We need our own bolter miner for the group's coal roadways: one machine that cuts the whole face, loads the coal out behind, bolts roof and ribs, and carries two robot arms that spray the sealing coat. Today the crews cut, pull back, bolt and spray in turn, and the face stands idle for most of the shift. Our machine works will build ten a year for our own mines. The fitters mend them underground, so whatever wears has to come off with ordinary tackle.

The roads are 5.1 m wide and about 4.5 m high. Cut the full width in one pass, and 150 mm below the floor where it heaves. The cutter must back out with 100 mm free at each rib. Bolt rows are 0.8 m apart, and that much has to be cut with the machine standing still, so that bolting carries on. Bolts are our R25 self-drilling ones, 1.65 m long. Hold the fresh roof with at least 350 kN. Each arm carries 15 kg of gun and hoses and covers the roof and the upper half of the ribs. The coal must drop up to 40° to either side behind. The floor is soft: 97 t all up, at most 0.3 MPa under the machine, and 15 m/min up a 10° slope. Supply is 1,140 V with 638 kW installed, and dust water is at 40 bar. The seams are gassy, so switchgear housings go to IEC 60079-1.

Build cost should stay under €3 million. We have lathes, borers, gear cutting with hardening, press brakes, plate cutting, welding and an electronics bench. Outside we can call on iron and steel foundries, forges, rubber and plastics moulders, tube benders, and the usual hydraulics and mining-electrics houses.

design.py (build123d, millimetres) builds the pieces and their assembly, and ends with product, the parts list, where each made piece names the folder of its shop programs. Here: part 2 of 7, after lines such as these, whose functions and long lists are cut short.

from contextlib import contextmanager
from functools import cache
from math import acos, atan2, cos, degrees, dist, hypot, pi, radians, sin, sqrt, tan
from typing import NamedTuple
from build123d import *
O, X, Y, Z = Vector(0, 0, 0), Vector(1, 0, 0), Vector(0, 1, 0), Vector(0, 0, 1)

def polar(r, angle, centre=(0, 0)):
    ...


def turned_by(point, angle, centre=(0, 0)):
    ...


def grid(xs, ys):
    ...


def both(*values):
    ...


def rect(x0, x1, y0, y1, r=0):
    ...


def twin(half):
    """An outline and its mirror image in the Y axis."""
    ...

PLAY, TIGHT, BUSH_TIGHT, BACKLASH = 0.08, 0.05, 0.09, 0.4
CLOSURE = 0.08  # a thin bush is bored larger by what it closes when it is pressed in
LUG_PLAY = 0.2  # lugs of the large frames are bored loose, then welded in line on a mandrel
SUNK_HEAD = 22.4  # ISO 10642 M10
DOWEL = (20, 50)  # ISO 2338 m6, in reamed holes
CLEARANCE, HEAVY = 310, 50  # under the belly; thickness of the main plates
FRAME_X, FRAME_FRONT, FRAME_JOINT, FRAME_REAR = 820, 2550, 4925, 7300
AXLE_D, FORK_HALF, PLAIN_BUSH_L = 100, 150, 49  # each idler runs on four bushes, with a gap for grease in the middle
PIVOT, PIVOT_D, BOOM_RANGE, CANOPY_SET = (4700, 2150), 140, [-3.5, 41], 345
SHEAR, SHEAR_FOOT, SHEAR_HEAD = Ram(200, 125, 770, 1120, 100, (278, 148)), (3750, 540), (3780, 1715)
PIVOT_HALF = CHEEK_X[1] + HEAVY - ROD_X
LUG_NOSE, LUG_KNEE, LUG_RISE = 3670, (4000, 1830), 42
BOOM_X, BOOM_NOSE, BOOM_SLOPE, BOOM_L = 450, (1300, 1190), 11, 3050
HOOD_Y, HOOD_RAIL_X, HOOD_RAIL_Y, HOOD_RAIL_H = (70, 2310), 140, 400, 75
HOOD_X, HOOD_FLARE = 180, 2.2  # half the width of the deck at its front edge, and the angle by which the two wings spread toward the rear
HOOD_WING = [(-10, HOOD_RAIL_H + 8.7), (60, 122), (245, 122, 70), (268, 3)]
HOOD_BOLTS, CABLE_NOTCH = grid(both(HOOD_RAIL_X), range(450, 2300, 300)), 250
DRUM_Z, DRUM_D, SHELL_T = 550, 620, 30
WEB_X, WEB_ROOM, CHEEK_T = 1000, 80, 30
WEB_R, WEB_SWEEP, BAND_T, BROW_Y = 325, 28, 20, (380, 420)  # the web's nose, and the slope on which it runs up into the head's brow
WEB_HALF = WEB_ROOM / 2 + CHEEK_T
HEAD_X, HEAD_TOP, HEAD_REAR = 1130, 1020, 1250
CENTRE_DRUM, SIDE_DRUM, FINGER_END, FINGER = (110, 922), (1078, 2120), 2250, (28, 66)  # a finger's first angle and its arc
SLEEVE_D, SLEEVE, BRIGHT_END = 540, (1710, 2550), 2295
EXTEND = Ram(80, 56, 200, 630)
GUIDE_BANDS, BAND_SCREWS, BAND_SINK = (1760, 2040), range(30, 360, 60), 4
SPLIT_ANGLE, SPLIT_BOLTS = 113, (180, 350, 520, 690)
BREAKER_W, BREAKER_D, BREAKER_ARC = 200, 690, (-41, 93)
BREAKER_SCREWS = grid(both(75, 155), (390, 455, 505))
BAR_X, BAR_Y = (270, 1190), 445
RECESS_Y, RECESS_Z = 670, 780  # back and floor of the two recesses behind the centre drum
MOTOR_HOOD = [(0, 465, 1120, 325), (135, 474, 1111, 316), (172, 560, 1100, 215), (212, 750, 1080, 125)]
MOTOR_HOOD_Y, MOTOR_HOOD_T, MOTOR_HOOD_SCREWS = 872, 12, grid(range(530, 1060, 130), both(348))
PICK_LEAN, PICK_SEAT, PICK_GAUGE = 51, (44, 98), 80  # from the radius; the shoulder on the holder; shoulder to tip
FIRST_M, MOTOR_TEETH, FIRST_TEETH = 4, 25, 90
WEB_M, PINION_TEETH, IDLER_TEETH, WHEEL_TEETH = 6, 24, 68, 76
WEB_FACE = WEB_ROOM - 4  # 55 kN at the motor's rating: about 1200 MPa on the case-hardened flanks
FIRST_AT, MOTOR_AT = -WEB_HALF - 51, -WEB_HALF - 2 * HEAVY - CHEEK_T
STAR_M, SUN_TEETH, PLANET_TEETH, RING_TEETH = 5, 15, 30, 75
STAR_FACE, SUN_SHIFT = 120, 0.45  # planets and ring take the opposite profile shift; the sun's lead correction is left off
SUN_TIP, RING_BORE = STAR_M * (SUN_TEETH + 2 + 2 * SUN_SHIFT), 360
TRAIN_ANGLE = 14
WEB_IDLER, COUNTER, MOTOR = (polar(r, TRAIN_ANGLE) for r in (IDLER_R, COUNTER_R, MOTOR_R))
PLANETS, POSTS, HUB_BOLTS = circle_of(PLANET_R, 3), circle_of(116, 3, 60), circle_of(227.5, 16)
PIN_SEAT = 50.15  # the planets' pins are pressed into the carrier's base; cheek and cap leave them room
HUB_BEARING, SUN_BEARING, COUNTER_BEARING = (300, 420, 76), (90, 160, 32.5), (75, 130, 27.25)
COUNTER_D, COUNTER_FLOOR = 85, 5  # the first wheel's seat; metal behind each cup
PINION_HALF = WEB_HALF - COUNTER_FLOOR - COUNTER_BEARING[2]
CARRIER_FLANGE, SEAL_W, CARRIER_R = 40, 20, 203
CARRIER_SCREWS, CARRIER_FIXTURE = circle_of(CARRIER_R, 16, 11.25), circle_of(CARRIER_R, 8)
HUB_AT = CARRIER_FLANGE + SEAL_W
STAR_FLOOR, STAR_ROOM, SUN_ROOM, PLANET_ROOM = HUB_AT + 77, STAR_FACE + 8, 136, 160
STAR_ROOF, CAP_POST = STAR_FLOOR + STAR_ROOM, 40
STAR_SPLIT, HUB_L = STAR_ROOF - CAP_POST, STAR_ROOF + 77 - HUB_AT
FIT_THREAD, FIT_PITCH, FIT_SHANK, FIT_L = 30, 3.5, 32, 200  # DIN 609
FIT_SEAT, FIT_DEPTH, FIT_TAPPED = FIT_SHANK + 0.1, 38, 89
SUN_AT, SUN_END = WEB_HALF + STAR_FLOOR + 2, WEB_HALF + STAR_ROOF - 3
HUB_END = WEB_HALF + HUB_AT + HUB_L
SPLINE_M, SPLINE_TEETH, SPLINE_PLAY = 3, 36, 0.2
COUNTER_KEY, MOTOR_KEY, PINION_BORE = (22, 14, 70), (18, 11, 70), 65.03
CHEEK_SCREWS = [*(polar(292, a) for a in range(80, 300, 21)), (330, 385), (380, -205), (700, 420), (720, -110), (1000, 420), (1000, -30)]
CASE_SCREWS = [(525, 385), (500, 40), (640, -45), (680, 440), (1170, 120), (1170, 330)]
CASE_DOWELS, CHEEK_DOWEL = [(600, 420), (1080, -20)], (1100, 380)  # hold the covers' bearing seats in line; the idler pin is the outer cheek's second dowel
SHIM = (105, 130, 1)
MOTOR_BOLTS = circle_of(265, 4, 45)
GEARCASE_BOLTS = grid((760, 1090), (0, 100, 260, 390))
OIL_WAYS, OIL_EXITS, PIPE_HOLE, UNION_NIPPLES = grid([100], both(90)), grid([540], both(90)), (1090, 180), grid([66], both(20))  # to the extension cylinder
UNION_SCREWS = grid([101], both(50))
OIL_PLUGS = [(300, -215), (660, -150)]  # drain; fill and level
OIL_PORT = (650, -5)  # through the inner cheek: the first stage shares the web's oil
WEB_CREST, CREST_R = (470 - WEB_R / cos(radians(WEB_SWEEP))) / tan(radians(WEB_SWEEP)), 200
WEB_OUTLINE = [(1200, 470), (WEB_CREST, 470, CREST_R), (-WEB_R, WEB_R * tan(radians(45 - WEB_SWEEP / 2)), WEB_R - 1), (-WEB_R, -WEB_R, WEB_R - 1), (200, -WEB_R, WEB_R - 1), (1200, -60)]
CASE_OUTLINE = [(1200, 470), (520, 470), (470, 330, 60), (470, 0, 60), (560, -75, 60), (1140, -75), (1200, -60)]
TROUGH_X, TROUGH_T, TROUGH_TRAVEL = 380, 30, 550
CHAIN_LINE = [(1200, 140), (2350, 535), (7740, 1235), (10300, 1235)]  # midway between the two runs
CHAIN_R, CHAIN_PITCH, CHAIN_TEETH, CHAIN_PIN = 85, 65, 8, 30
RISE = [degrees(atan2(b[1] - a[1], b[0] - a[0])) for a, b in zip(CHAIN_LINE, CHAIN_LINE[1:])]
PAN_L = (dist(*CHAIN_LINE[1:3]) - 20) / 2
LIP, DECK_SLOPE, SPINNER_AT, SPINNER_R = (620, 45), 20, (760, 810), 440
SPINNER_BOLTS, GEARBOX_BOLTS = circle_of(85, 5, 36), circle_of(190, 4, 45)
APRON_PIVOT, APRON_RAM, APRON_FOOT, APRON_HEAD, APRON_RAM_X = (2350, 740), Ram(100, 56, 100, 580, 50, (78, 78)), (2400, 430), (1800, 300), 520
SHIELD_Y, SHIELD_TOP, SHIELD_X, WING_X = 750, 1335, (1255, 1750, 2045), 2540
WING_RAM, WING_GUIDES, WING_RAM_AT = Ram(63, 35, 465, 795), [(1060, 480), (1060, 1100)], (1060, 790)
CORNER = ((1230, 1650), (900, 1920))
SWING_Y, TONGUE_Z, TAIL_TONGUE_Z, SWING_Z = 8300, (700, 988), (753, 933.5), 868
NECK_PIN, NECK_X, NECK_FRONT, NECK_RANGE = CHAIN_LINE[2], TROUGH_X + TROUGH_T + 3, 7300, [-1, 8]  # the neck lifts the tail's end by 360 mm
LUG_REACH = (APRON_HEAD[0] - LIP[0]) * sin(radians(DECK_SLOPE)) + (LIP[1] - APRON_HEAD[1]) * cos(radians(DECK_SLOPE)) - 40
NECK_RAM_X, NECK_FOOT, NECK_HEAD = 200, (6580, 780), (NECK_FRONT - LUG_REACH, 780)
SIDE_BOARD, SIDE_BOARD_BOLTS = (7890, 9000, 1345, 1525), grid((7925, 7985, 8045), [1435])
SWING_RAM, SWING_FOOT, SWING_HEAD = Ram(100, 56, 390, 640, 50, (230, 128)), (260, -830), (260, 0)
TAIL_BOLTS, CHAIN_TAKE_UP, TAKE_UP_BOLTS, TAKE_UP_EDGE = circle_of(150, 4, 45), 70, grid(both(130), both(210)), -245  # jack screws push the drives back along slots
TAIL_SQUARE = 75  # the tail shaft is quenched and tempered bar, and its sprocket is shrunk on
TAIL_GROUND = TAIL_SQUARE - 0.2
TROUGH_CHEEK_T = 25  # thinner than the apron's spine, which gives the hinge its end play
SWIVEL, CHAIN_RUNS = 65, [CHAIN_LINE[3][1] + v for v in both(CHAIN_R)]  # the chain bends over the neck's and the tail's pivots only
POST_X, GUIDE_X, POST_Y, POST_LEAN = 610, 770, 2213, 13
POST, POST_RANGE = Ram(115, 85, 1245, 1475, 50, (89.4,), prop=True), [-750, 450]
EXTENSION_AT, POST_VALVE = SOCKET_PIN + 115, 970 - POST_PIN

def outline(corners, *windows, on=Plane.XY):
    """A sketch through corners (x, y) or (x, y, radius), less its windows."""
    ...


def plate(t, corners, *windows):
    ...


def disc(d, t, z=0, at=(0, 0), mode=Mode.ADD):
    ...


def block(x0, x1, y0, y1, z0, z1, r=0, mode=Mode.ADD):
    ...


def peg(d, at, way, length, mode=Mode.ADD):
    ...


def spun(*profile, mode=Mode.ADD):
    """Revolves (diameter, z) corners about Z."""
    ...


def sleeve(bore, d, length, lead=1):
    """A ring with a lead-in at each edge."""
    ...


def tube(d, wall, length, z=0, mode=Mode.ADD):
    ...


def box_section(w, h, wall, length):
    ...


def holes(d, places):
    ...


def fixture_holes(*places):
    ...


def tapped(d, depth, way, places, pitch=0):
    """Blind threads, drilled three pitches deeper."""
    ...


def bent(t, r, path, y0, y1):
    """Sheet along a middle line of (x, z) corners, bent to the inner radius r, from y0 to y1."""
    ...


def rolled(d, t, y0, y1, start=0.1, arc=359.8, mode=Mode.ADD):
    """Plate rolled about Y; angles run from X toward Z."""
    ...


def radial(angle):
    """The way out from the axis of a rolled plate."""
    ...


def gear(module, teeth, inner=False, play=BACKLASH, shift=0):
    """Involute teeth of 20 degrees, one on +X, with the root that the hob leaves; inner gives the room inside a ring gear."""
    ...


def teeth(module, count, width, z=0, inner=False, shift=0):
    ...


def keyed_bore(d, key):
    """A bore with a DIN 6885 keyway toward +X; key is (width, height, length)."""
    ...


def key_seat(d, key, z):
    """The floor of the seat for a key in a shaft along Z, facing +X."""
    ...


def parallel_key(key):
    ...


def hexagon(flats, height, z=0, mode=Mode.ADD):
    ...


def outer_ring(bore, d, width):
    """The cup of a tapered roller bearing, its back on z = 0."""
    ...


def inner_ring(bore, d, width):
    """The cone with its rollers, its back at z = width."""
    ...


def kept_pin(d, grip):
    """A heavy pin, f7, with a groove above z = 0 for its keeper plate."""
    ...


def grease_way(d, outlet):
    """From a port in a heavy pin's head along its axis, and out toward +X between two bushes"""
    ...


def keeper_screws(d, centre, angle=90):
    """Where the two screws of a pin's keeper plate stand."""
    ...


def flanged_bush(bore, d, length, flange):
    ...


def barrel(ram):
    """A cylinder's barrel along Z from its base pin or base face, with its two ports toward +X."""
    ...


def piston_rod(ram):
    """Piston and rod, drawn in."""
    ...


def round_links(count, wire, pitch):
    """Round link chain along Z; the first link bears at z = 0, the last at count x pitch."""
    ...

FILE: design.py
@cache
def make_boom_lug():
    with BuildPart() as piece:
        top = PIVOT[1] + 170
        crown = LUG_KNEE[0] + (top - LUG_KNEE[1]) / tan(radians(LUG_RISE))
        plate(HEAVY, [(LUG_NOSE, 1632, 80), (3960, 1632, 60), (4060, 1350, 60), (4330, 1400, 100), (4875, 1980, 170), (4875, top, 165), (crown, top, 170), (*LUG_KNEE, 150), (LUG_NOSE, LUG_KNEE[1], 90)])
        holes(230.2, [PIVOT])
        holes(SHEAR.pin + LUG_PLAY, [SHEAR_HEAD])
        holes(16, keeper_screws(SHEAR.pin, SHEAR_HEAD, 0))
        fixture_holes((4250, 1500), (4350, 1950))
    return piece.part


@cache
def make_boom_shoulder():
    with BuildPart() as piece:
        plate(25, [(BOOM_X + HEAVY, 1440), (655, 1460, 55), (655, 1775, 30), (BOOM_X + HEAVY, 1775)])  # keeps coal off the shear cylinder's eye
    return piece.part


@cache
def make_pivot_boss():
    with BuildPart() as boss:
        sleeve(165, 230, 250)
    return boss.part


@cache
def make_pivot_bush():
    with BuildPart() as bush:
        flanged_bush(PIVOT_D + CLOSURE, 165, 120, 14.2)
    return bush.part


def pivot_pin_blank():
    with BuildPart() as blank:
        kept_pin(PIVOT_D, 2 * PIVOT_HALF)
    return blank.part


@cache
def make_pivot_pin():
    with BuildPart() as pin:
        add(pivot_pin_blank())
        grease_way(PIVOT_D, PIVOT_HALF)
    return pin.part


@cache
def make_heavy_pin():
    with BuildPart() as piece:
        kept_pin(SHEAR.pin, 378)
    return piece.part


@cache
def make_shear_head_pin():
    with BuildPart() as piece:
        kept_pin(SHEAR.pin, 248)
    return piece.part


@cache
def make_shear_cylinder_barrel():
    with BuildPart() as piece:
        barrel(SHEAR)
    return piece.part


@cache
def make_shear_cylinder_rod():
    with BuildPart() as rod:
        piston_rod(SHEAR)
    return rod.part


@cache
def make_boom_hood():
    with BuildPart() as piece:
        plate(6, twin([(HOOD_X, HOOD_Y[0]), polar(HOOD_Y[1] - HOOD_Y[0], 90 - HOOD_FLARE, (HOOD_X, HOOD_Y[0]))]))
        holes(13.5, HOOD_BOLTS)
    return piece.part


@cache
def make_hood_wing():
    with BuildPart() as piece:
        bent(6, 15, HOOD_WING, 0, HOOD_Y[1] - HOOD_Y[0])
    return piece.part


@cache
def make_hood_nose():
    with BuildPart() as piece:
        plate(6, twin([(HOOD_X + x, *p) for x, *p in ((264, 4), (242, 118, 70), (63, 118), (4, 85), (4, HOOD_RAIL_H))]))
    return piece.part


@cache
def make_hood_rail():
    with BuildPart() as piece:
        block(-20, 20, -HOOD_RAIL_H / 2, HOOD_RAIL_H / 2, HOOD_RAIL_Y, HOOD_Y[1])
        tapped(12, 38, Y, [(0, -HOOD_RAIL_H / 2, y) for x, y in HOOD_BOLTS if x > 0])
    return piece.part


def cheek():
    plate(CHEEK_T, WEB_OUTLINE)
    holes(130, [(0, 0)])
    holes(PIN_SEAT, [turned_by(p, TRAIN_ANGLE) for p in PLANETS])
    holes(16, [turned_by(p, TRAIN_ANGLE) for p in CARRIER_SCREWS])
    holes(70, [WEB_IDLER])


@cache
def make_inner_cheek():
    with BuildPart() as piece:
        cheek()
        holes(150, [COUNTER])
        holes(25, [OIL_PORT])
        fixture_holes((380, 420), (420, -200))
    return piece.part


def oil_grooves(hand=1):
    """The floors of the grooves in which the oil pipes pass the web's wheels."""
    ends = [[Vector(hand * x, y, CHEEK_T - 10) for x, y in (turned_by(p, TRAIN_ANGLE) for p in pair)] for pair in zip(OIL_WAYS, OIL_EXITS)]
    with BuildSketch(*(Plane((a + b) / 2, x_dir=b - a, z_dir=Z) for a, b in ends)) as grooves:
        SlotCenterToCenter(OIL_EXITS[0][0] - OIL_WAYS[0][0], 12)
    return grooves.sketch.faces()


@cache
def make_outer_cheek():
    with BuildPart() as piece:
        cheek()
        holes(25, [turned_by((x + 6, y), TRAIN_ANGLE) for x, y in OIL_WAYS])
        holes(24, [turned_by(p, TRAIN_ANGLE) for p in OIL_EXITS])
        holes(16, [turned_by(p, TRAIN_ANGLE) for p in OIL_PLUGS])
        extrude(oil_grooves(), 10, dir=(0, 0, 1), mode=Mode.SUBTRACT)
        disc(COUNTER_BEARING[1], CHEEK_T - COUNTER_FLOOR, COUNTER_FLOOR, COUNTER, Mode.SUBTRACT)
        holes(DOWEL[0], [CHEEK_DOWEL])
        holes(17.5, CHEEK_SCREWS)
        for at in CHEEK_SCREWS:
            disc(26, 17, 0, at, Mode.SUBTRACT)
    return piece.part


@cache
def make_outer_cheek_left():
    return mirror(make_outer_cheek(), Plane.YZ)


@cache
def make_web_frame():
    with BuildPart() as piece:
        room = [(-255, -255, 250), (600, -255, 150), (810, -70, 60), (810, 70, 60), (600, 255, 150), (-255, 255, 250)]
        plate(WEB_ROOM / 2, WEB_OUTLINE, [(*turned_by(p[:2], TRAIN_ANGLE), *p[2:]) for p in room])
        holes(16, CHEEK_SCREWS)
        holes(DOWEL[0], [CHEEK_DOWEL])
    return piece.part


@cache
def make_web_band():
    with BuildPart() as piece:
        off, wrap = 0.5 + BAND_T / 2, 146
        corner = (-(WEB_R + off) * tan(radians(wrap / 2)), WEB_R + off)
        nose = [turned_by(p, WEB_SWEEP) for p in (corner, polar(40 - corner[0], 180 + wrap, corner))]
        bent(BAND_T, WEB_R + 0.5, [(BROW_Y[0] - 1, 470 + off), (WEB_CREST - off * tan(radians(WEB_SWEEP / 2)), 470 + off, CREST_R), *nose], -WEB_HALF, WEB_HALF)
    return piece.part


@cache
def make_web_comb():
    with BuildPart() as piece:
        r = WEB_R + 0.7 + BAND_T
        horn = [(185, r - 10), (160, r + 42), (10, r + 50), polar(r + 46, 97), polar(r + 18, 100), polar(r + 18, 111)]
        scallops = [(*polar(r + rise, a + step), edge) for a in range(122, 210, 25) for rise, step, edge in ((18, 0, 0), (42, 1, 0), (42, 9, 0), (15, 16, 40))]
        band = (-r * tan(radians(70)), r)
        plate(HEAVY, [(0, 0), *horn, *scallops, polar(r + 18, 222)], [(300, r), (*band, r), polar(300 - band[0], 320, band)])
    return piece.part


@cache
def make_case_frame():
    with BuildPart() as frame:
        plate(HEAVY, CASE_OUTLINE, [(495, -22, 190), (860, -22, 100), (1000, 200, 60), (940, 365, 60), (495, 365, 190)])
        holes(16, CASE_SCREWS)
        holes(DOWEL[0], CASE_DOWELS)
    return frame.part


@cache
def make_motor_plate():
    with BuildPart() as piece:
        plate(CHEEK_T, CASE_OUTLINE)
        disc(COUNTER_BEARING[1], CHEEK_T - COUNTER_FLOOR, COUNTER_FLOOR, COUNTER, Mode.SUBTRACT)
        holes(130, [MOTOR])
        holes(DOWEL[0], CASE_DOWELS)
        holes(17.5, CASE_SCREWS)
        holes(24, [turned_by(p, 0, MOTOR) for p in MOTOR_BOLTS])
    return piece.part


@cache
def make_motor_plate_left():
    return mirror(make_motor_plate(), Plane.YZ)


@cache
def make_gearcase_foot():
    with BuildPart() as foot:
        plate(HEAVY, rect(720, HEAD_X, -60, 450))
        holes(24, GEARCASE_BOLTS)
        holes(25, [PIPE_HOLE])
    return foot.part


@cache
def make_cutter_motor():
    with BuildPart() as motor:
        spun((75.2, 20), (129.9, 20), (129.9, 0), (440, 0), (440, -690), (400, -740), (0, -740), (0, -660), (240.4, -660), (240.4, -60), (75.2, -60))
        extrude(outline(rect(-222, 222, -222, 222, 30), rect(-100, 100, -100, 100)), 30, dir=(0, 0, -1))
        holes(26, MOTOR_BOLTS)
        block(200, 280, -100, 100, -700, -480, 15)
    return motor.part


@cache
def make_cutter_rotor():
    with BuildPart() as rotor:
        spun((0, -659), (240, -659), (240, -61), (75, -61), (75, 38), (65, 38), (65, 120.05), (62, 120.05), (62, 122.7), (65, 122.7), (65, 126.5), (63, 127.5), (0, 127.5))
        extrude(key_seat(65, MOTOR_KEY, 79), 20, mode=Mode.SUBTRACT)
    return rotor.part


@cache
def make_motor_pinion():
    with BuildPart() as pinion:
        teeth(FIRST_M, MOTOR_TEETH, 82)
        keyed_bore(PINION_BORE, MOTOR_KEY)
    return pinion.part


@cache
def make_first_wheel():
    with BuildPart() as wheel:
        teeth(FIRST_M, FIRST_TEETH, 80)
        keyed_bore(COUNTER_D - TIGHT, COUNTER_KEY)
    return wheel.part


@cache
def make_web_idler():
    with BuildPart() as idler:
        teeth(WEB_M, IDLER_TEETH, WEB_FACE)
        holes(140 - 0.02, [(0, 0)])
    return idler.part


def web_wheel_blank():
    with BuildPart() as blank:
        disc(WEB_M * (WHEEL_TEETH + 2), WEB_FACE)
        holes(SPLINE_M * (SPLINE_TEETH - 1.6), [(0, 0)])
    return blank.part


def spline_bore():
    return gear(SPLINE_M, SPLINE_TEETH, True, SPLINE_PLAY - BACKLASH)


@cache
def make_web_wheel():
    with BuildPart() as wheel:
        teeth(WEB_M, WHEEL_TEETH, WEB_FACE)
        extrude(spline_bore(), WEB_FACE, dir=(0, 0, 1), mode=Mode.SUBTRACT)
    return wheel.part


@cache
def make_planet():
    with BuildPart() as planet:
        teeth(STAR_M, PLANET_TEETH, STAR_FACE, shift=-SUN_SHIFT)
        holes(90 - 0.02, [(0, 0)])
    return planet.part


def countershaft_blank(d=WEB_M * (PINION_TEETH + 2)):
    with BuildPart() as blank:
        end, foot = WEB_HALF - COUNTER_FLOOR - 1, MOTOR_AT + COUNTER_FLOOR + 1
        journal, shoulder = COUNTER_BEARING[0], MOTOR_AT + COUNTER_FLOOR + SHIM[2] + COUNTER_BEARING[2]
        spun((0, end), (journal - 2, end), (journal, end - 1), (journal, PINION_HALF), (d, PINION_HALF), (d, -PINION_HALF), (94, -PINION_HALF), (94, FIRST_AT + 40), (COUNTER_D, FIRST_AT + 40),
             (COUNTER_D, shoulder + 1), (COUNTER_D - 1, shoulder), (journal, shoulder), (journal, foot + 1), (journal - 2, foot), (0, foot))
    return blank.part


@cache
def make_countershaft():
    with BuildPart() as countershaft:
        add(countershaft_blank(96))
        teeth(WEB_M, PINION_TEETH, 2 * PINION_HALF, -PINION_HALF)
        extrude(key_seat(COUNTER_D, COUNTER_KEY, FIRST_AT), 20, mode=Mode.SUBTRACT)
    return countershaft.part


def sun_shaft_blank(d=SUN_TIP, spline=SPLINE_M * (SPLINE_TEETH + 2)):
    neck, run_out = STAR_M * (SUN_TEETH - 2.6 + 2 * SUN_SHIFT), SUN_AT - 34
    half = [(spline, WEB_FACE / 2), (100, WEB_FACE / 2), *((size, WEB_HALF + z) for size, z in ((100, -3), (98, -2), (90, -2), (90, 34), (SUN_TIP, 37))),
            (SUN_TIP, run_out), (neck, run_out), (neck, SUN_AT), (d, SUN_AT), (d, SUN_END), (0, SUN_END)]
    with BuildPart() as blank:
        spun(*half, *((size, -z) for size, z in half[::-1]))
    return blank.part


@cache
def make_sun_shaft():
    with BuildPart() as shaft:
        add(sun_shaft_blank(66.8, 100.4))
        for z in (-SUN_END, SUN_AT):
            teeth(STAR_M, SUN_TEETH, SUN_END - SUN_AT, z, shift=SUN_SHIFT)
        teeth(SPLINE_M, SPLINE_TEETH, WEB_FACE, -WEB_FACE / 2)
    return shaft.part


@cache
def make_sun_collar():
    with BuildPart() as collar:
        sleeve(100 - BUSH_TIGHT, 122, WEB_HALF - WEB_FACE / 2)
    return collar.part


@cache
def make_bearing_shim():
    with BuildPart() as shim:
        disc(SHIM[1] - 0.2, SHIM[2])
        holes(SHIM[0], [(0, 0)])
    return shim.part


@cache
def make_pipe_gland():
    with BuildPart() as gland:
        disc(24, 18, -18)
        hexagon(32, 22)
    return gland.part


@cache
def make_counter_key():
    with BuildPart() as key:
        parallel_key(COUNTER_KEY)
    return key.part


@cache
def make_motor_key():
    with BuildPart() as key:
        parallel_key(MOTOR_KEY)
    return key.part


@cache
def make_idler_pin():
    with BuildPart() as piece:
        half = [(80, WEB_ROOM / 2), (69.97, WEB_ROOM / 2), (69.97, WEB_HALF - 2), (68, WEB_HALF - 1), (0, WEB_HALF - 1)]
        spun(*half, *((d, -z) for d, z in half[::-1]))
    return piece.part


@cache
def make_idler_bearing_inner():
    with BuildPart() as piece:
        half = [(124, WEB_FACE / 2 - 5), (100, WEB_FACE / 2 - 5), (100, WEB_ROOM / 2), (80, WEB_ROOM / 2)]
        spun(*half, *((d, -z) for d, z in half[::-1]))
    return piece.part


@cache
def make_idler_bearing_outer():
    with BuildPart() as piece:
        half = [(140, WEB_FACE / 2), (116, WEB_FACE / 2), (116, WEB_FACE / 2 - 4.95), (124.1, WEB_FACE / 2 - 4.95)]
        spun(*half, *((d, -z) for d, z in half[::-1]))
    return piece.part


@cache
def make_planet_bearing_inner():
    half = [(80, STAR_FACE / 2 - 5), (64, STAR_FACE / 2 - 5), (64, STAR_ROOM / 2), (50, STAR_ROOM / 2)]
    with BuildPart() as inner:
        spun(*half, *((d, -z) for d, z in half[::-1]))
    return inner.part


@cache
def make_planet_bearing_outer():
    half = [(90, STAR_FACE / 2), (74, STAR_FACE / 2), (74, STAR_FACE / 2 - 4.95), (80.1, STAR_FACE / 2 - 4.95)]
    with BuildPart() as outer:
        spun(*half, *((d, -z) for d, z in half[::-1]))
    return outer.part


@cache
def make_hub_bearing_cup():
    with BuildPart() as cup:
        outer_ring(*HUB_BEARING)
    return cup.part


@cache
def make_hub_bearing_cone():
    with BuildPart() as cone:
        inner_ring(*HUB_BEARING)
    return cone.part


@cache
def make_sun_bearing_cup():
    with BuildPart() as cup:
        outer_ring(*SUN_BEARING)
    return cup.part


@cache
def make_sun_bearing_cone():
    with BuildPart() as cone:
        inner_ring(*SUN_BEARING)
    return cone.part


@cache
def make_counter_bearing_cup():
    with BuildPart() as cup:
        outer_ring(*COUNTER_BEARING)
    return cup.part


@cache
def make_counter_bearing_cone():
    with BuildPart() as cone:
        inner_ring(*COUNTER_BEARING)
    return cone.part


def carrier_base_blank():
    with BuildPart() as blank:
        spun((162, 0), (486, 0), (486, CARRIER_FLANGE), (440, CARRIER_FLANGE), (440, HUB_AT - 4), (345, HUB_AT - 4), (345, HUB_AT), (300, HUB_AT), (300, STAR_FLOOR - 2), (298, STAR_FLOOR - 1),
             (298, STAR_SPLIT), (SUN_ROOM, STAR_SPLIT), (SUN_ROOM, 32.5), (160, 32.5), (160, 1))
    return blank.part


@cache
def make_carrier_base():
    with BuildPart() as base:
        add(carrier_base_blank())
        for at in PLANETS:
            disc(PLANET_ROOM, STAR_ROOM, STAR_FLOOR, at, Mode.SUBTRACT)
        holes(50 - 0.08, PLANETS)
        holes(14, OIL_WAYS)
        holes(17.5, CARRIER_SCREWS)
        for at in CARRIER_SCREWS:
            disc(26, SEAL_W, CARRIER_FLANGE + 1, at, Mode.SUBTRACT)
        tapped(FIT_THREAD, FIT_TAPPED, -Z, [(*at, STAR_SPLIT) for at in POSTS], FIT_PITCH)
        for at in POSTS:
            disc(FIT_SEAT, FIT_DEPTH, STAR_SPLIT - FIT_DEPTH, at, Mode.SUBTRACT)
        fixture_holes(*CARRIER_FIXTURE)
    return base.part


@cache
def make_fit_bolt_m30x200():
    with BuildPart() as bolt:
        spun((0, -FIT_L), (FIT_THREAD, -FIT_L), (FIT_THREAD, 50 - FIT_L), (FIT_SHANK, 52 - FIT_L), (FIT_SHANK, 0), (0, 0))
        hexagon(46, 19)
    return bolt.part


def carrier_cap_blank():
    with BuildPart() as blank:
        spun((0, -CAP_POST), (298, -CAP_POST), (298, 1), (300, 2), (300, 77), (345, 77), (345, 96), (343, 97), (0, 97))
    return blank.part


@cache
def make_carrier_cap():
    with BuildPart() as cap:
        add(carrier_cap_blank())
        disc(SUN_ROOM, CAP_POST, -CAP_POST, mode=Mode.SUBTRACT)
        for at in PLANETS:
            disc(PLANET_ROOM, CAP_POST, -CAP_POST, at, Mode.SUBTRACT)
            disc(PIN_SEAT, 40, 0, at, Mode.SUBTRACT)
        for at in POSTS:
            disc(66, 20, 77, at, Mode.SUBTRACT)
        tapped(8, 16, -Z, [(*at, 97) for at in UNION_SCREWS])
        holes(10, OIL_WAYS)
        holes(FIT_SEAT, POSTS)
    return cap.part


@cache
def make_planet_pin():
    length = STAR_ROOF + 64
    with BuildPart() as pin:
        spun((0, 0), (48, 0), (49.99, 2), (49.99, length - 2), (48, length), (0, length))
    return pin.part


@cache
def make_ring_hub():
    with BuildPart() as hub:
        add(ring_hub_blank())
        teeth(STAR_M, RING_TEETH, HUB_L, inner=True, shift=-SUN_SHIFT)
        tapped(20, 35, -Z, [(*p, HUB_L) for p in HUB_BOLTS])
    return hub.part


def ring_hub_blank(bore=RING_BORE):
    seat, deep = HUB_BEARING[1:]
    with BuildPart() as blank:
        spun((seat + 2, 0), (488, 0), (490, 1), (490, HUB_L - 1), (488, HUB_L), (seat + 2, HUB_L), (seat, HUB_L - 1), (seat, HUB_L - deep), (bore, HUB_L - deep), (bore, deep), (seat, deep), (seat, 1))
    return blank.part


@cache
def make_face_seal():
    with BuildPart() as seal:
        tube(486, 23, SEAL_W - 0.05)
    return seal.part


@cache
def make_hub_spacer():
    with BuildPart() as spacer:
        tube(520, 70, 40)
        holes(22, HUB_BOLTS)
    return spacer.part


@cache
def make_union_stator():
    with BuildPart() as stator:
        tube(170, 40, 10)
        block(70, 116, -20, 20, 0, 10)
        block(86, 116, -104, 104, 0, 10, 10)
        for at in OIL_WAYS:
            disc(9.5, 15, -15, at)
        holes(9, UNION_SCREWS)
    return stator.part


@cache
def make_union_rotor():
    with BuildPart() as rotor:
        tube(170, 40, 9.95, 10.05)
        for at in UNION_NIPPLES:
            disc(12.02, 45, 20, at)
    return rotor.part


@cache
def make_drive_disc():
    with BuildPart() as piece:
        disc(DRUM_D - 2 * SHELL_T, 40)
        holes(22, HUB_BOLTS)
        holes(13.5, grid([0], both(0.35 * EXTEND.bore)))
        holes(12, UNION_NIPPLES[:1])  # one nipple drives the union; the other has room
        holes(13.5, UNION_NIPPLES[1:])
    return piece.part


@cache
def make_spool_tube():
    with BuildPart() as piece:
        tube(300, 30, 2 * (WEB_X - HUB_END - 80))
    return piece.part


@cache
def make_spool_ring():
    with BuildPart() as ring:
        tube(DRUM_D - 2 * SHELL_T, 129.9, 30)
        holes(50, HUB_BOLTS)  # a driver reaches the hub's bolts
    return ring.part


@cache
def make_centre_shell():
    with BuildPart() as shell:
        edge = degrees(atan2(30, 281))
        rolled(DRUM_D, SHELL_T, *CENTRE_DRUM, edge, 180 - 2 * edge)
    return shell.part


def split_bar(hole):
    ears = [p for x in SPLIT_BOLTS[::-1] for p in ((x + 34, DRUM_D / 2), (x + 30, 368, 26), (x - 30, 368, 26), (x - 34, DRUM_D / 2))]
    plate(30, [(CENTRE_DRUM[0], 281), (CENTRE_DRUM[1], 281), (CENTRE_DRUM[1], DRUM_D / 2), *ears, (CENTRE_DRUM[0], DRUM_D / 2)])
    holes(hole, grid(SPLIT_BOLTS, [338]))


@cache
def make_split_bar():
    with BuildPart() as bar:
        split_bar(25)
    return bar.part


@cache
def make_tapped_split_bar():
    with BuildPart() as bar:
        split_bar(24)
    return bar.part


@cache
def make_side_shell():
    with BuildPart() as shell:
        rolled(DRUM_D, SHELL_T, SIDE_DRUM[0], FINGER_END)
        for middle in (0, 180):
            rolled(DRUM_D + 10, SHELL_T + 10, SIDE_DRUM[1], FINGER_END + 1, middle - 90 + FINGER[1] / 2, 180 - FINGER[1], Mode.SUBTRACT)
        with Locations(*(Plane(radial(a) * (DRUM_D / 2) + Y * y, z_dir=radial(a)) for y, a in grid(GUIDE_BANDS, BAND_SCREWS))):
            CounterSinkHole(5.5, SUNK_HEAD / 2 + BAND_SINK, SHELL_T + 1, 90)
    return shell.part


@cache
def make_centring_ring():
    with BuildPart() as ring:
        tube(DRUM_D - 2 * SHELL_T, 34.7, 30)
    return ring.part


@cache
def make_guide_band():
    with BuildPart() as piece:
        rolled(DRUM_D - 2 * SHELL_T, 10, -50, 50, 0.5, 359)
        for a in BAND_SCREWS:
            peg(10, radial(a) * (SLEEVE_D / 2 - 2), radial(a), 14, Mode.SUBTRACT)
    return piece.part


@cache
def make_drive_tube():
    with BuildPart() as piece:
        tube(220, 25, EXTEND.closed - 20)
    return piece.part


@cache
def make_drive_key():
    with BuildPart() as key:
        block(-15, 15, -25, 25, 0, 520)
    return key.part


@cache
def make_key_plate():
    with BuildPart() as plate:
        tube(SLEEVE_D - 60.2, 129.5, 30)
        block(-141, 141, -25.3, 25.3, 0, 30, mode=Mode.SUBTRACT)
    return plate.part


@cache
def make_bright_sleeve():
    with BuildPart() as sleeve:
        tube(SLEEVE_D - 0.4, 29.8, BRIGHT_END - SLEEVE[0])
    return sleeve.part


@cache
def make_end_shell():
    with BuildPart() as shell:
        tube(SLEEVE_D, 40, SLEEVE[1] - BRIGHT_END)
    return shell.part


@cache
def make_end_disc():
    with BuildPart() as piece:
        disc(SLEEVE_D - 80.2, 30)
        holes(25, [(0, 0)])
    return piece.part


@cache
def make_shift_cylinder_barrel():
    with BuildPart() as piece:
        barrel(EXTEND)
    return piece.part


@cache
def make_shift_cylinder_rod():
    with BuildPart() as rod:
        piston_rod(EXTEND)
    return rod.part


@cache
def make_pedestal():
    with BuildPart() as piece:
        plate(40, rect(-63, 63, -47, 47, 38))
    return piece.part


def pick_block(nose):
    seat, back = (PICK_SEAT[0], 0, PICK_SEAT[1]), (-sin(radians(PICK_LEAN)), 0, -cos(radians(PICK_LEAN)))
    extrude(outline([(-52, 0), (52, 0), (52, 22, 5), (40, 62), (-20, 72), (-52, 26, 10)], on=Plane.XZ), nose / 2 - 6, both=True)
    peg(nose, seat, back, 80)
    peg(30, seat, back, 70, Mode.SUBTRACT)  # for a 30 mm pick shank


@cache
def make_pick_holder():
    with BuildPart() as piece:
        pick_block(66)
    return piece.part


@cache
def make_heavy_pick_holder():
    with BuildPart() as piece:
        loft([outline(rect(-x, x, -y, y, r), on=Plane.XY.offset(z)) for x, y, r, z in ((64, 48, 38, 0), (54, 41, 18, 64))])
        pick_block(76)
    return piece.part


@cache
def make_pick():
    with BuildPart() as pick:
        spun((0, -62), (27, -62), (30.04, -58), (30.04, 0), (56, 0), (56, 9), (46, 14), (46, 36), (24, 66), (17, 69), (0, PICK_GAUGE))
    return pick.part


@cache
def make_head_roof():
    with BuildPart() as roof:
        plate(30, twin([(HEAD_X, BROW_Y[1]), (HEAD_X, HEAD_REAR), (300, HEAD_REAR), (300, 1080, 30)]))
        holes(10, twin([(x, MOTOR_HOOD_Y + y) for x, y in MOTOR_HOOD_SCREWS]))
    return roof.part


@cache
def make_head_wall():
    with BuildPart() as piece:
        bent(12, 50, [(RECESS_Y + 6, HEAD_TOP), (RECESS_Y + 6, RECESS_Z - 6), (540, RECESS_Z - 6), (540, 470), (HEAD_REAR - 55, 470)], -780, 780)
    return piece.part


@cache
def make_head_brow():
    with BuildPart() as piece:
        inner, outer, top = WEB_X - WEB_HALF - 0.5, WEB_X + WEB_HALF, HEAD_TOP - DRUM_Z + 0.5
        plate(BROW_Y[1] - BROW_Y[0], twin([(205, 355), (330, 452, 30), (850, 452, 30), (inner, 372), (inner, top), (outer, top), (outer, 486), (outer - 14, 499.5), (256, 499.5), (215, 540, 30)]))
        holes(16, BREAKER_SCREWS)
    return piece.part


@cache
def make_breaker_flange():
    with BuildPart() as flange:
        plate(25, rect(-205, 205, 358, 533, 8))
        holes(17.5, BREAKER_SCREWS)
        fixture_holes(*grid(both(115), (422, 480)))
        for at in BREAKER_SCREWS:
            disc(34, 14, 11, at, Mode.SUBTRACT)
    return flange.part


@cache
def make_breaker_neck():
    with BuildPart() as neck:
        r = BREAKER_D / 2
        plate(HEAVY, [(355, 530), (300, 530), (-60, 425, 200), polar(r + 2, 180 - sum(BREAKER_ARC)), polar(r - 25, 180 - sum(BREAKER_ARC)), (*polar(345, 109), 200), (100, 325, 100), (355, 362)])
    return neck.part

@cache
def make_breaker_band():
    with BuildPart() as band:
        rolled(BREAKER_D, 25, -BREAKER_W / 2, BREAKER_W / 2, *BREAKER_ARC)
        for d, angle, y in [*((12, a, y) for a in (-37, 48) for y in both(42, 80)), (22, 14, -55), (22, 25, -55)]:
            peg(d, (polar(300, angle)[0], y, polar(300, angle)[1]), (polar(1, angle)[0], 0, polar(1, angle)[1]), 60, Mode.SUBTRACT)
    return band.part


@cache
def make_breaker_comb():
    with BuildPart() as comb:
        r = BREAKER_D / 2
        plate(20, [(0, 0), *(polar(r + rise, a + step) for a in range(-40, 40, 22) for rise, step in ((14, 0), (48, 2), (44, 6), (14, 17))), polar(r + 14, 46)])
        holes(BREAKER_D, [(0, 0)])
    return comb.part


@cache
def make_spray_bar():
    with BuildPart() as bar:
        box_section(90, 90, 10, BAR_X[1] - BAR_X[0])
        for z in (80, 460, 840):
            peg(16, (0, -8, z), -X, 50, Mode.SUBTRACT)
    return bar.part


@cache
def make_spray_nozzle():
    with BuildPart() as nozzle:
        spun((3, -10), (16, -10), (16, 0), (30, 0), (30, 6), (20, 10), (3, 10))
    return nozzle.part


@cache
def make_bar_end():
    with BuildPart() as end:
        plate(10, rect(-44, 44, -44, 44, 18))
        holes(16, [(0, 0)])
    return end.part


@cache
def make_bar_horn():
    with BuildPart() as horn:
        plate(20, [(0, -40), (70, -25), (105, 85), (0, 55)])
    return horn.part


@cache
def make_bar_visor():
    with BuildPart() as visor:
        plate(10, rect(BAR_X[0] + 150, BAR_X[1] - 10, -75, 35))
    return visor.part


def hood_body(wall=0):
    """The hipped body of a motor hood; with a wall, the room inside it."""
    rows = [(z - wall * (0, 0.5, 0.9, 1)[k], wall * (1, 1, 0.5, 0.3)[k], sides) for k, (z, *sides) in enumerate(MOTOR_HOOD)]
    return [outline(rect(x0 + t, x1 - t, t - y, y - t, 28 - t), on=Plane.XY.offset(z)) for z, t, (x0, x1, y) in rows]


def motor_hood_room():
    with BuildPart() as room:
        loft(hood_body(MOTOR_HOOD_T), ruled=True)
    return room.part


def motor_hood_blank():
    _, x0, x1, y = MOTOR_HOOD[0]
    with BuildPart() as casting:
        loft([outline(rect(x0 - 4 + t, x1 + 4 - t, t - y - 45, y + 45 - t, 30 - t), on=Plane.XY.offset(z)) for z, t in ((0, 0), (MOTOR_HOOD_T, 0.5))])
        loft(hood_body(), ruled=True)
        add(motor_hood_room(), mode=Mode.SUBTRACT)
    return casting.part


@cache
def make_motor_hood():
    with BuildPart() as piece:
        add(motor_hood_blank())
        with Locations(*((*at, MOTOR_HOOD_T) for at in MOTOR_HOOD_SCREWS)):
            CounterSinkHole(5.5, SUNK_HEAD / 2, MOTOR_HOOD_T + 1, 90)
    return piece.part


@cache
def make_hose_guard():
    with BuildPart() as guard:
        plate(10, twin([(400, 0), (400, 40), (330, 50), (100, 150, 30), (90, 330, 15)]))
    return guard.part


@cache
def make_guard_leg():
    with BuildPart() as piece:
        plate(20, [(570, HEAD_TOP + 30), (660, HEAD_TOP + 30), polar(42, 22, (590, 1175)), (590, 1175)])
    return piece.part


def deck_height(y):
    return LIP[1] + (y - LIP[0]) * tan(radians(DECK_SLOPE))


def wall_top(y):
    return y, round(CHAIN_LINE[1][1] + 295 + (y - CHAIN_LINE[1][0]) * tan(radians(RISE[1])))


@cache
def make_trough_cheek():
    with BuildPart() as cheek:
        plate(TROUGH_CHEEK_T, [(2330, 392), (3000, 392), wall_top(3000), (2255, 835, 80), (2255, 650, 60)])
        holes(80 + LUG_PLAY, [APRON_PIVOT])
        fixture_holes(*grid((2580, 2920), (520, 780)))
    return cheek.part


@cache
def make_trough_side():
    with BuildPart() as piece:
        nose = NECK_PIN[0] + 90
        plate(TROUGH_T, [(3000, 392), (7000, 392), (7230, 700, 100), (7230, 1038, 30), (nose, 1096, 60), (nose, 1530, 60), (NECK_PIN[0], 1530), wall_top(3000)])
        holes(50 + LUG_PLAY + 0.1, [NECK_PIN])
        holes(70, [(NECK_FOOT[0] + APRON_RAM.ports[1], 610)])
    return piece.part


@cache
def make_trough_floor():
    with BuildPart() as floor:
        plate(TROUGH_T, rect(-TROUGH_X, TROUGH_X, 0, PAN_L))
    return floor.part


@cache
def make_skid_bar():
    with BuildPart() as bar:
        block(-55, 55, -16, 16, 0, 3850)
    return bar.part


@cache
def make_turntable():
    with BuildPart() as piece:
        disc(1100, TROUGH_T)
        block(-600, 600, -600, -220, 0, TROUGH_T, mode=Mode.SUBTRACT)
        plate(TROUGH_T, twin([(TROUGH_X - 3, NECK_PIN[0] + 16 - SWING_Y), (TROUGH_X - 3, -440), (NECK_X, -440), (NECK_X, -200)]))
    return piece.part


@cache
def make_neck_side():
    with BuildPart() as piece:
        plate(TROUGH_T, [(NECK_FRONT, TONGUE_Z[0]), (SWING_Y - 270, TONGUE_Z[0]), (SWING_Y - 220, 1090), (SWING_Y - 220, 1530), (7640, 1530, 60), (7640, 1180, 80), (NECK_FRONT, 1045)])
        holes(50 + LUG_PLAY + 0.1, [NECK_PIN])
        holes(70, [(SWING_Y + SWING_FOOT[1] + SWING_RAM.ports[1], SWING_Z)])
    return piece.part


@cache
def make_neck_web():
    with BuildPart() as piece:
        plate(HEAVY, rect(-TROUGH_X, TROUGH_X, TONGUE_Z[0], TONGUE_Z[1] + 25))
    return piece.part


@cache
def make_chain_guide():
    with BuildPart() as piece:
        plate(40, [(NECK_X, -430), (395, -430), (358, -340, 150), (358, -155, 55), (440, -155, 15), (440, -219), (NECK_X, -219)])  # the flights' tips run round it in a bend
    return piece.part


@cache
def make_board_packer():
    with BuildPart() as piece:
        plate(40, rect(SIDE_BOARD[0], SWING_Y - 220, *SIDE_BOARD[2:]))
        holes(10, SIDE_BOARD_BOLTS)
    return piece.part


@cache
def make_side_board():
    with BuildPart() as piece:
        plate(10, rect(*SIDE_BOARD, 15))  # belting: it bends with the tail and slides through its keeper
        holes(11, SIDE_BOARD_BOLTS)
    return piece.part


@cache
def make_board_keeper():
    with BuildPart() as piece:
        x = TROUGH_X + TROUGH_T
        plate(20, [(x, 1530), (x, 1560, 10), (335, 1560, 10), (335, 1400, 8), (358, 1400, 8), (358, 1530)])
    return piece.part


@cache
def make_trough_tongue():
    with BuildPart() as piece:
        plate(HEAVY, twin([(NECK_X, NECK_FRONT + HEAVY - SWING_Y), (NECK_X, -270), (125, -270, 50), (125, 140, 100)]))
        holes(100 + LUG_PLAY, [(0, 0)])
        holes(SWING_RAM.pin + LUG_PLAY, [SWING_FOOT])
        holes(16, keeper_screws(100, (0, 0), -90))
        fixture_holes(*grid(both(280), [-600]))
    return piece.part


@cache
def make_tail_tongue():
    with BuildPart() as tongue:
        plate(HEAVY, twin([(120, -130, 100), (325, -45, 50), (TROUGH_X, 560), (TROUGH_X, 1000)]))
        holes(120, [(0, 0)])
        holes(SWING_RAM.pin + LUG_PLAY, [SWING_HEAD])
        fixture_holes(*grid(both(200), (150, 800)))
    return tongue.part


@cache
def make_plain_bush():
    with BuildPart() as bush:
        sleeve(100.15, 120 + BUSH_TIGHT, PLAIN_BUSH_L)
    return bush.part


@cache
def make_tail_side():
    with BuildPart() as piece:
        y, z = CHAIN_LINE[3]
        low = TAIL_TONGUE_Z[0]
        plate(TROUGH_T, [(SWING_Y + 240, 1305), (SWING_Y + 480, 1305, 20), (SWING_Y + 560, low), (SWING_Y + 1000, low), (y + 300, 970, 80), (y + 300, 1500, 80), (y - 300, 1530), (SWING_Y + 240, 1530)],
              rect(y - 65, y + CHAIN_TAKE_UP + 65, z - 65, z + 65, 62))
        holes(24, [turned_by(p, 0, (y, z)) for p in TAKE_UP_BOLTS])
    return piece.part


@cache
def make_take_up_plate():
    with BuildPart() as piece:
        plate(25, rect(TAKE_UP_EDGE, 190, -250, 250, 15), *(rect(y - CHAIN_TAKE_UP - 13, y + 13, z - 13, z + 13, 12) for y, z in TAKE_UP_BOLTS))
        holes(124, [(0, 0)])
        holes(24, TAIL_BOLTS)
    return piece.part


@cache
def make_take_up_block():
    with BuildPart() as piece:
        plate(TROUGH_T, rect(-22, 30, -35, 35))
        holes(20, [(0, 0)])
    return piece.part


@cache
def make_tail_floor():
    with BuildPart() as floor:
        plate(TROUGH_T, rect(-TROUGH_X, TROUGH_X, 420, CHAIN_LINE[3][0] - SWING_Y - 130))
        holes(1110, [(0, 0)])
    return floor.part


@cache
def make_swing_cylinder_barrel():
    with BuildPart() as piece:
        barrel(SWING_RAM)
    return piece.part


@cache
def make_swing_cylinder_rod():
    with BuildPart() as rod:
        piston_rod(SWING_RAM)
    return rod.part


@cache
def make_chain_sprocket():
    with BuildPart() as piece:
        seat = CHAIN_PIN / 2 + 0.05
        gap = [(CHAIN_R + 22, -27), (CHAIN_R + 3, -seat, 10), (CHAIN_R - seat, -seat, 14), (CHAIN_R - seat, seat, 14), (CHAIN_R + 3, seat, 10), (CHAIN_R + 22, 27)]
        extrude(outline([(*turned_by(p[:2], 360 * k / CHAIN_TEETH), *p[2:]) for k in range(CHAIN_TEETH) for p in gap]), 19.8, both=True)
        disc(2 * CHAIN_R - 40.1, 90, -45)
        block(*both((TAIL_GROUND - TIGHT) / 2) * 2, -45, 45, mode=Mode.SUBTRACT)
    return piece.part


@cache
def make_tail_shaft():
    with BuildPart() as piece:
        block(*both(TAIL_GROUND / 2) * 2, -545, 545)
    return piece.part


@cache
def make_conveyor_drive():
    with BuildPart() as drive:
        block(-170, 170, -170, 170, 0, 276, 50)
        peg(290, (-170, 0, 150), -X, 560)
        disc(120.1, 200, mode=Mode.SUBTRACT)
        holes(26, TAIL_BOLTS)
    return drive.part


@cache
def make_conveyor_output():
    with BuildPart() as output:
        disc(120, 225, -25.5)
        block(*both((TAIL_SQUARE + 0.1) / 2) * 2, -26, 110.2, mode=Mode.SUBTRACT)
    return output.part


@cache
def make_foot_axle():
    with BuildPart() as axle:
        spun((0, -TROUGH_X), (80, -TROUGH_X), (80, -370.1), (60, -370.1), (60, 370.1), (80, 370.1), (80, TROUGH_X), (0, TROUGH_X))
        for s in (-1, 1):
            tapped(24, 36, Z * -s, [(0, 0, s * TROUGH_X)])
    return axle.part


@cache
def make_foot_roller():
    with BuildPart() as roller:
        tube(2 * CHAIN_R - 40.1, CHAIN_R - 50.1, 740, -370)
    return roller.part


def flights(places):
    """A flight on each side of the strand, carried by two link pins, at each (start, slope)."""
    bars = [outline([turned_by(p[:2], rise, at) for p in rect(10, 55, -19, 19)]).face() for at, rise in places]
    extrude([bar.moved(Pos(Z=z)) for bar in bars for z in (-350, 40)], 310, dir=(0, 0, 1))
    with Locations(*(polar(u, rise, at) for at, rise in places for u in (0, CHAIN_PITCH))):
        Cylinder(CHAIN_PIN / 2, 60)


def chain_loop(start, end):
    """The stretch of the conveyor chain, both runs, between two places along the machine."""
    middle = Wire.make_polygon(CHAIN_LINE, close=False)
    strand = Face(middle.offset_2d(CHAIN_R + 20), [middle.offset_2d(CHAIN_R - 20)])
    extrude([strand.moved(Pos(Z=z)) for z in (-42, 20)], 22, dir=(0, 0, 1))
    block(start, end, 0, 2000, -TROUGH_X, TROUGH_X, mode=Mode.INTERSECT)
    places = [(turned_by((u, v), rise, a), rise) for a, b, rise in zip(CHAIN_LINE, CHAIN_LINE[1:], RISE) for u in range(220, int(dist(a, b)) - 150, 8 * CHAIN_PITCH) for v in both(CHAIN_R)]
    flights([p for p in places if start < p[0][0] < end])


def swivel_leaf(way, level, t):
    ends = [(-42, SWING_Y + way * (SWIVEL + 20)), (42, SWING_Y + way * (SWIVEL + 20)), (42, SWING_Y - way * 42, 41), (-42, SWING_Y - way * 42, 41)]
    extrude(outline(ends, on=Plane.ZX.offset(level - t / 2)), t, dir=(0, 1, 0))


@cache
def make_flight_chain():
    with BuildPart() as piece:
        chain_loop(0, NECK_PIN[0] - 12)
        for level in CHAIN_RUNS:
            block(NECK_PIN[0] - 60, NECK_PIN[0] - 12, level - 12, level + 12, -21, 21)
            block(NECK_PIN[0] - 60, NECK_PIN[0] + 45, level - 12, level + 14, -19.9, 19.9, 11)
    return piece.part


@cache
def make_neck_chain():
    with BuildPart() as piece:
        for z in (-42, 20):
            block(NECK_PIN[0] + 12, SWING_Y - SWIVEL, -20, 20, z, z + 22)
        flights([((NECK_PIN[0] + 220, 0), 0)])
        for v in both(14):
            swivel_leaf(-1, v, 12)
        peg(22, (SWING_Y, -20, 0), Y, 40)
    return piece.part


@cache
def make_tail_chain():
    with BuildPart() as chain:
        chain_loop(SWING_Y + SWIVEL, CHAIN_LINE[3][0] + 200)
        with Locations(*(polar(CHAIN_R, a, CHAIN_LINE[3]) for a in range(-90, 91, 360 // CHAIN_TEETH))):
            Cylinder(CHAIN_PIN / 2, 60)
        for level in CHAIN_RUNS:
            swivel_leaf(1, level, 15.8)
            peg(22.2, (SWING_Y, level - 20, 0), Y, 40, Mode.SUBTRACT)
    return chain.part


@cache
def make_apron_lug():
    with BuildPart() as lug:
        plate(TROUGH_T, [(-74, LUG_REACH), (-48, -42, 40), (48, -42, 40), (74, LUG_REACH)])
        holes(APRON_RAM.pin + LUG_PLAY, [(0, 0)])
    return lug.part


@cache
def make_apron_cylinder_barrel():
    with BuildPart() as piece:
        barrel(APRON_RAM)
    return piece.part


@cache
def make_apron_cylinder_rod():
    with BuildPart() as rod:
        piston_rod(APRON_RAM)
    return rod.part


@cache
def make_apron_spine():
    with BuildPart() as spine:
        plate(TROUGH_T, [(760, 15), (1350, 15), (2270, 350), (2215, 600), (2215, 800), (1900, 690), (1750, deck_height(1750) - 2), (760, deck_height(760) - 2)])
        holes(25, CHAIN_LINE[:1])
    return spine.part


@cache
def make_apron_hinge():
    with BuildPart() as hinge:
        plate(HEAVY, [(-395, -200), (90, -90, 85), (90, 90, 85), (-150, 60), (-395, -50)])
        fixture_holes((-340, -130), (-300, -60), (-130, -80), (-130, 20))
        holes(100, [(0, 0)])
    return hinge.part


@cache
def make_apron_bush():
    with BuildPart() as bush:
        sleeve(80 + CLOSURE, 100 + BUSH_TIGHT, HEAVY)
    return bush.part


@cache
def make_throat_floor():
    with BuildPart() as floor:
        end = dist(*CHAIN_LINE[:2]) - 25
        plate(TROUGH_T, twin([(TROUGH_X, 90), (TROUGH_X, end - 180), (TROUGH_X - 4, end - 160), (TROUGH_X - 4, end)]))  # narrower where it swings between the trough's cheeks
    return floor.part


@cache
def make_apron_lip():
    with BuildPart() as lip:
        plate(40, twin([(TROUGH_X + TROUGH_T, 0), (TROUGH_X + TROUGH_T, 120), (TROUGH_X, 120), (TROUGH_X, 440)]))
    return lip.part


@cache
def make_apron_deck():
    with BuildPart() as deck:
        x = TROUGH_X + TROUGH_T
        plate(40, [(x, 0), (2135, 0), (2135, 100), (SHIELD_X[2], 100), (SHIELD_X[2], 560), (1290, 560, 40), (1290, 1130), (930, 1415), (x, 1415)])
        holes(250, [SPINNER_AT])
        holes(20, [turned_by(p, 0, SPINNER_AT) for p in GEARBOX_BOLTS])
    return deck.part


@cache
def make_spinner_drive():
    with BuildPart() as drive:
        spun((0, -135), (300, -135), (330, -30), (430, -30), (430, 0), (200.1, 0), (200.1, -100), (0, -100))
        block(-110, 110, 120, 260, -200, -31, 20)
        peg(250, (0, 250, -130), Y, 430)
        holes(22, GEARBOX_BOLTS)
    return drive.part


@cache
def make_spinner_output():
    with BuildPart() as output:
        spun((0, -99.9), (200, -99.9), (200, 0.1), (240, 0.1), (240, 45), (0, 45))
        tapped(20, 32, -Z, [(*p, 45) for p in SPINNER_BOLTS])
    return output.part


@cache
def make_spinner_disc():
    with BuildPart() as piece:
        disc(600, 25)
        holes(22, SPINNER_BOLTS)
    return piece.part


@cache
def make_spinner_star():
    with BuildPart() as star:
        arm = [(165, -70, 40), (340, -55, 200), (SPINNER_R - 4, 15, 8), (SPINNER_R - 12, 55, 8), (320, 25, 120), (175, 75, 40)]
        plate(HEAVY, [(*turned_by(p[:2], 72 * k), p[2]) for k in range(5) for p in arm])
        holes(250, [(0, 0)])
    return star.part


@cache
def make_apron_wall():
    with BuildPart() as wall:
        plate(25, [(y, z or deck_height(y)) for y, z in ((975, 0), (CORNER[0][1], 0), (CORNER[0][1], SHIELD_TOP), (975, SHIELD_TOP))])
        holes(13.5, grid(WING_RAM_AT[:1], [WING_RAM_AT[1] + z for z in both(0.35 * WING_RAM.bore)]))
    return wall.part


@cache
def make_apron_corner():
    with BuildPart() as corner:
        plate(25, [(0, deck_height(CORNER[0][1]) + 7.1), (dist(*CORNER), deck_height(CORNER[1][1]) + 7.1), (dist(*CORNER), SHIELD_TOP), (0, SHIELD_TOP)], rect(40, 270, SHIELD_TOP - 85, SHIELD_TOP - 35, 12))
    return corner.part


@cache
def make_apron_back():
    with BuildPart() as back:
        foot = deck_height(CORNER[1][1] + 25)
        plate(25, [(TROUGH_X + TROUGH_T, foot), (CORNER[1][0], foot), (CORNER[1][0], SHIELD_TOP), (780, 1200), (560, 700), (TROUGH_X + TROUGH_T, 690)])
    return back.part


@cache
def make_shield_plate():
    with BuildPart() as plate:
        bent(20, 60, [(SHIELD_X[0] + 4.3, 990), (SHIELD_X[1], SHIELD_Y + 11), (SHIELD_X[2], SHIELD_Y + 11)], 184, SHIELD_TOP)
    return plate.part


@cache
def make_shield_rib():
    with BuildPart() as rib:
        y = SHIELD_Y + 21
        plate(25, [(y, deck_height(y)), (1140, deck_height(1140)), (1140, 1200, 60), (y, SHIELD_TOP - 30)])
        holes(90.2, WING_GUIDES)
        holes(110, [WING_RAM_AT])
    return rib.part


@cache
def make_wing_guide():
    with BuildPart() as guide:
        sleeve(60.2, 90, 240)
    return guide.part


@cache
def make_wing_plate():
    with BuildPart() as piece:
        plate(25, rect(SHIELD_X[1], WING_X, 100, SHIELD_TOP, 12))
    return piece.part


@cache
def make_wing_flange():
    with BuildPart() as flange:
        plate(25, [(SHIELD_Y, 100), (1130, 330, 60), (1130, 1200, 60), (SHIELD_Y, SHIELD_TOP - 15)])
        holes(25, [*WING_GUIDES])
        holes(17.5, [WING_RAM_AT])
    return flange.part


@cache
def make_wing_bar():
    with BuildPart() as bar:
        disc(60, 755)
        tapped(24, 36, Z, [O])
    return bar.part


@cache
def make_side_cylinder_barrel():
    with BuildPart() as piece:
        barrel(WING_RAM)
    return piece.part


@cache
def make_side_cylinder_rod():
    with BuildPart() as rod:
        piston_rod(WING_RAM)
    return rod.part


@cache
def make_chain_lug():
    with BuildPart() as lug:
        plate(20, [(-32, 0), (32, 0), (32, 62, 28), (-32, 62, 28)])
    return lug.part


@cache
def make_wing_chain():
    with BuildPart() as chain:
        round_links(11, 14, 50)
    return chain.part


def lashing_point(size):
    """A saddle with its ring folded flat."""
    bow = lambda k: [(-k, k - 0.41 * size, k - 0.25 * size), (k, k - 0.41 * size, k - 0.25 * size), (k, -0.5 * size - k, k - 1), (-k, -0.5 * size - k, k - 1)]
    extrude(outline([(-0.3 * size, 0), (0.3 * size, 0), (0.22 * size, 0.4 * size, 0.15 * size), (-0.22 * size, 0.4 * size, 0.15 * size)], on=Plane.YZ), 0.2 * size, both=True)
    extrude(outline(bow(0.5 * size), bow(0.32 * size), on=Plane.XY.offset(0.06 * size)), 0.18 * size, dir=(0, 0, 1))


@cache
def make_large_lashing_point():
    with BuildPart() as point:
        lashing_point(100)
    return point.part


@cache
def make_small_lashing_point():
    with BuildPart() as point:
        lashing_point(55)
    return point.part


@cache
def make_post_lug():
    with BuildPart() as lug:
        plate(25, [(-50, -110, 45), (FRAME_X - POST_X, -130), (FRAME_X - POST_X, 105), (78, 105), (78, 44), (-50, 44, 30)])
        holes(POST.pin + LUG_PLAY, [(0, 0)])
        fixture_holes((20, -80), (170, -80), (170, 60))
    return lug.part


@cache
def make_post_cylinder_barrel():
    with BuildPart() as piece:
        barrel(POST)
        block(60, 110, -82, 82, POST_VALVE, POST_VALVE + 100, 6)
    return piece.part


@cache
def make_post_cylinder_rod():
    with BuildPart() as rod:
        piston_rod(POST)
    return rod.part
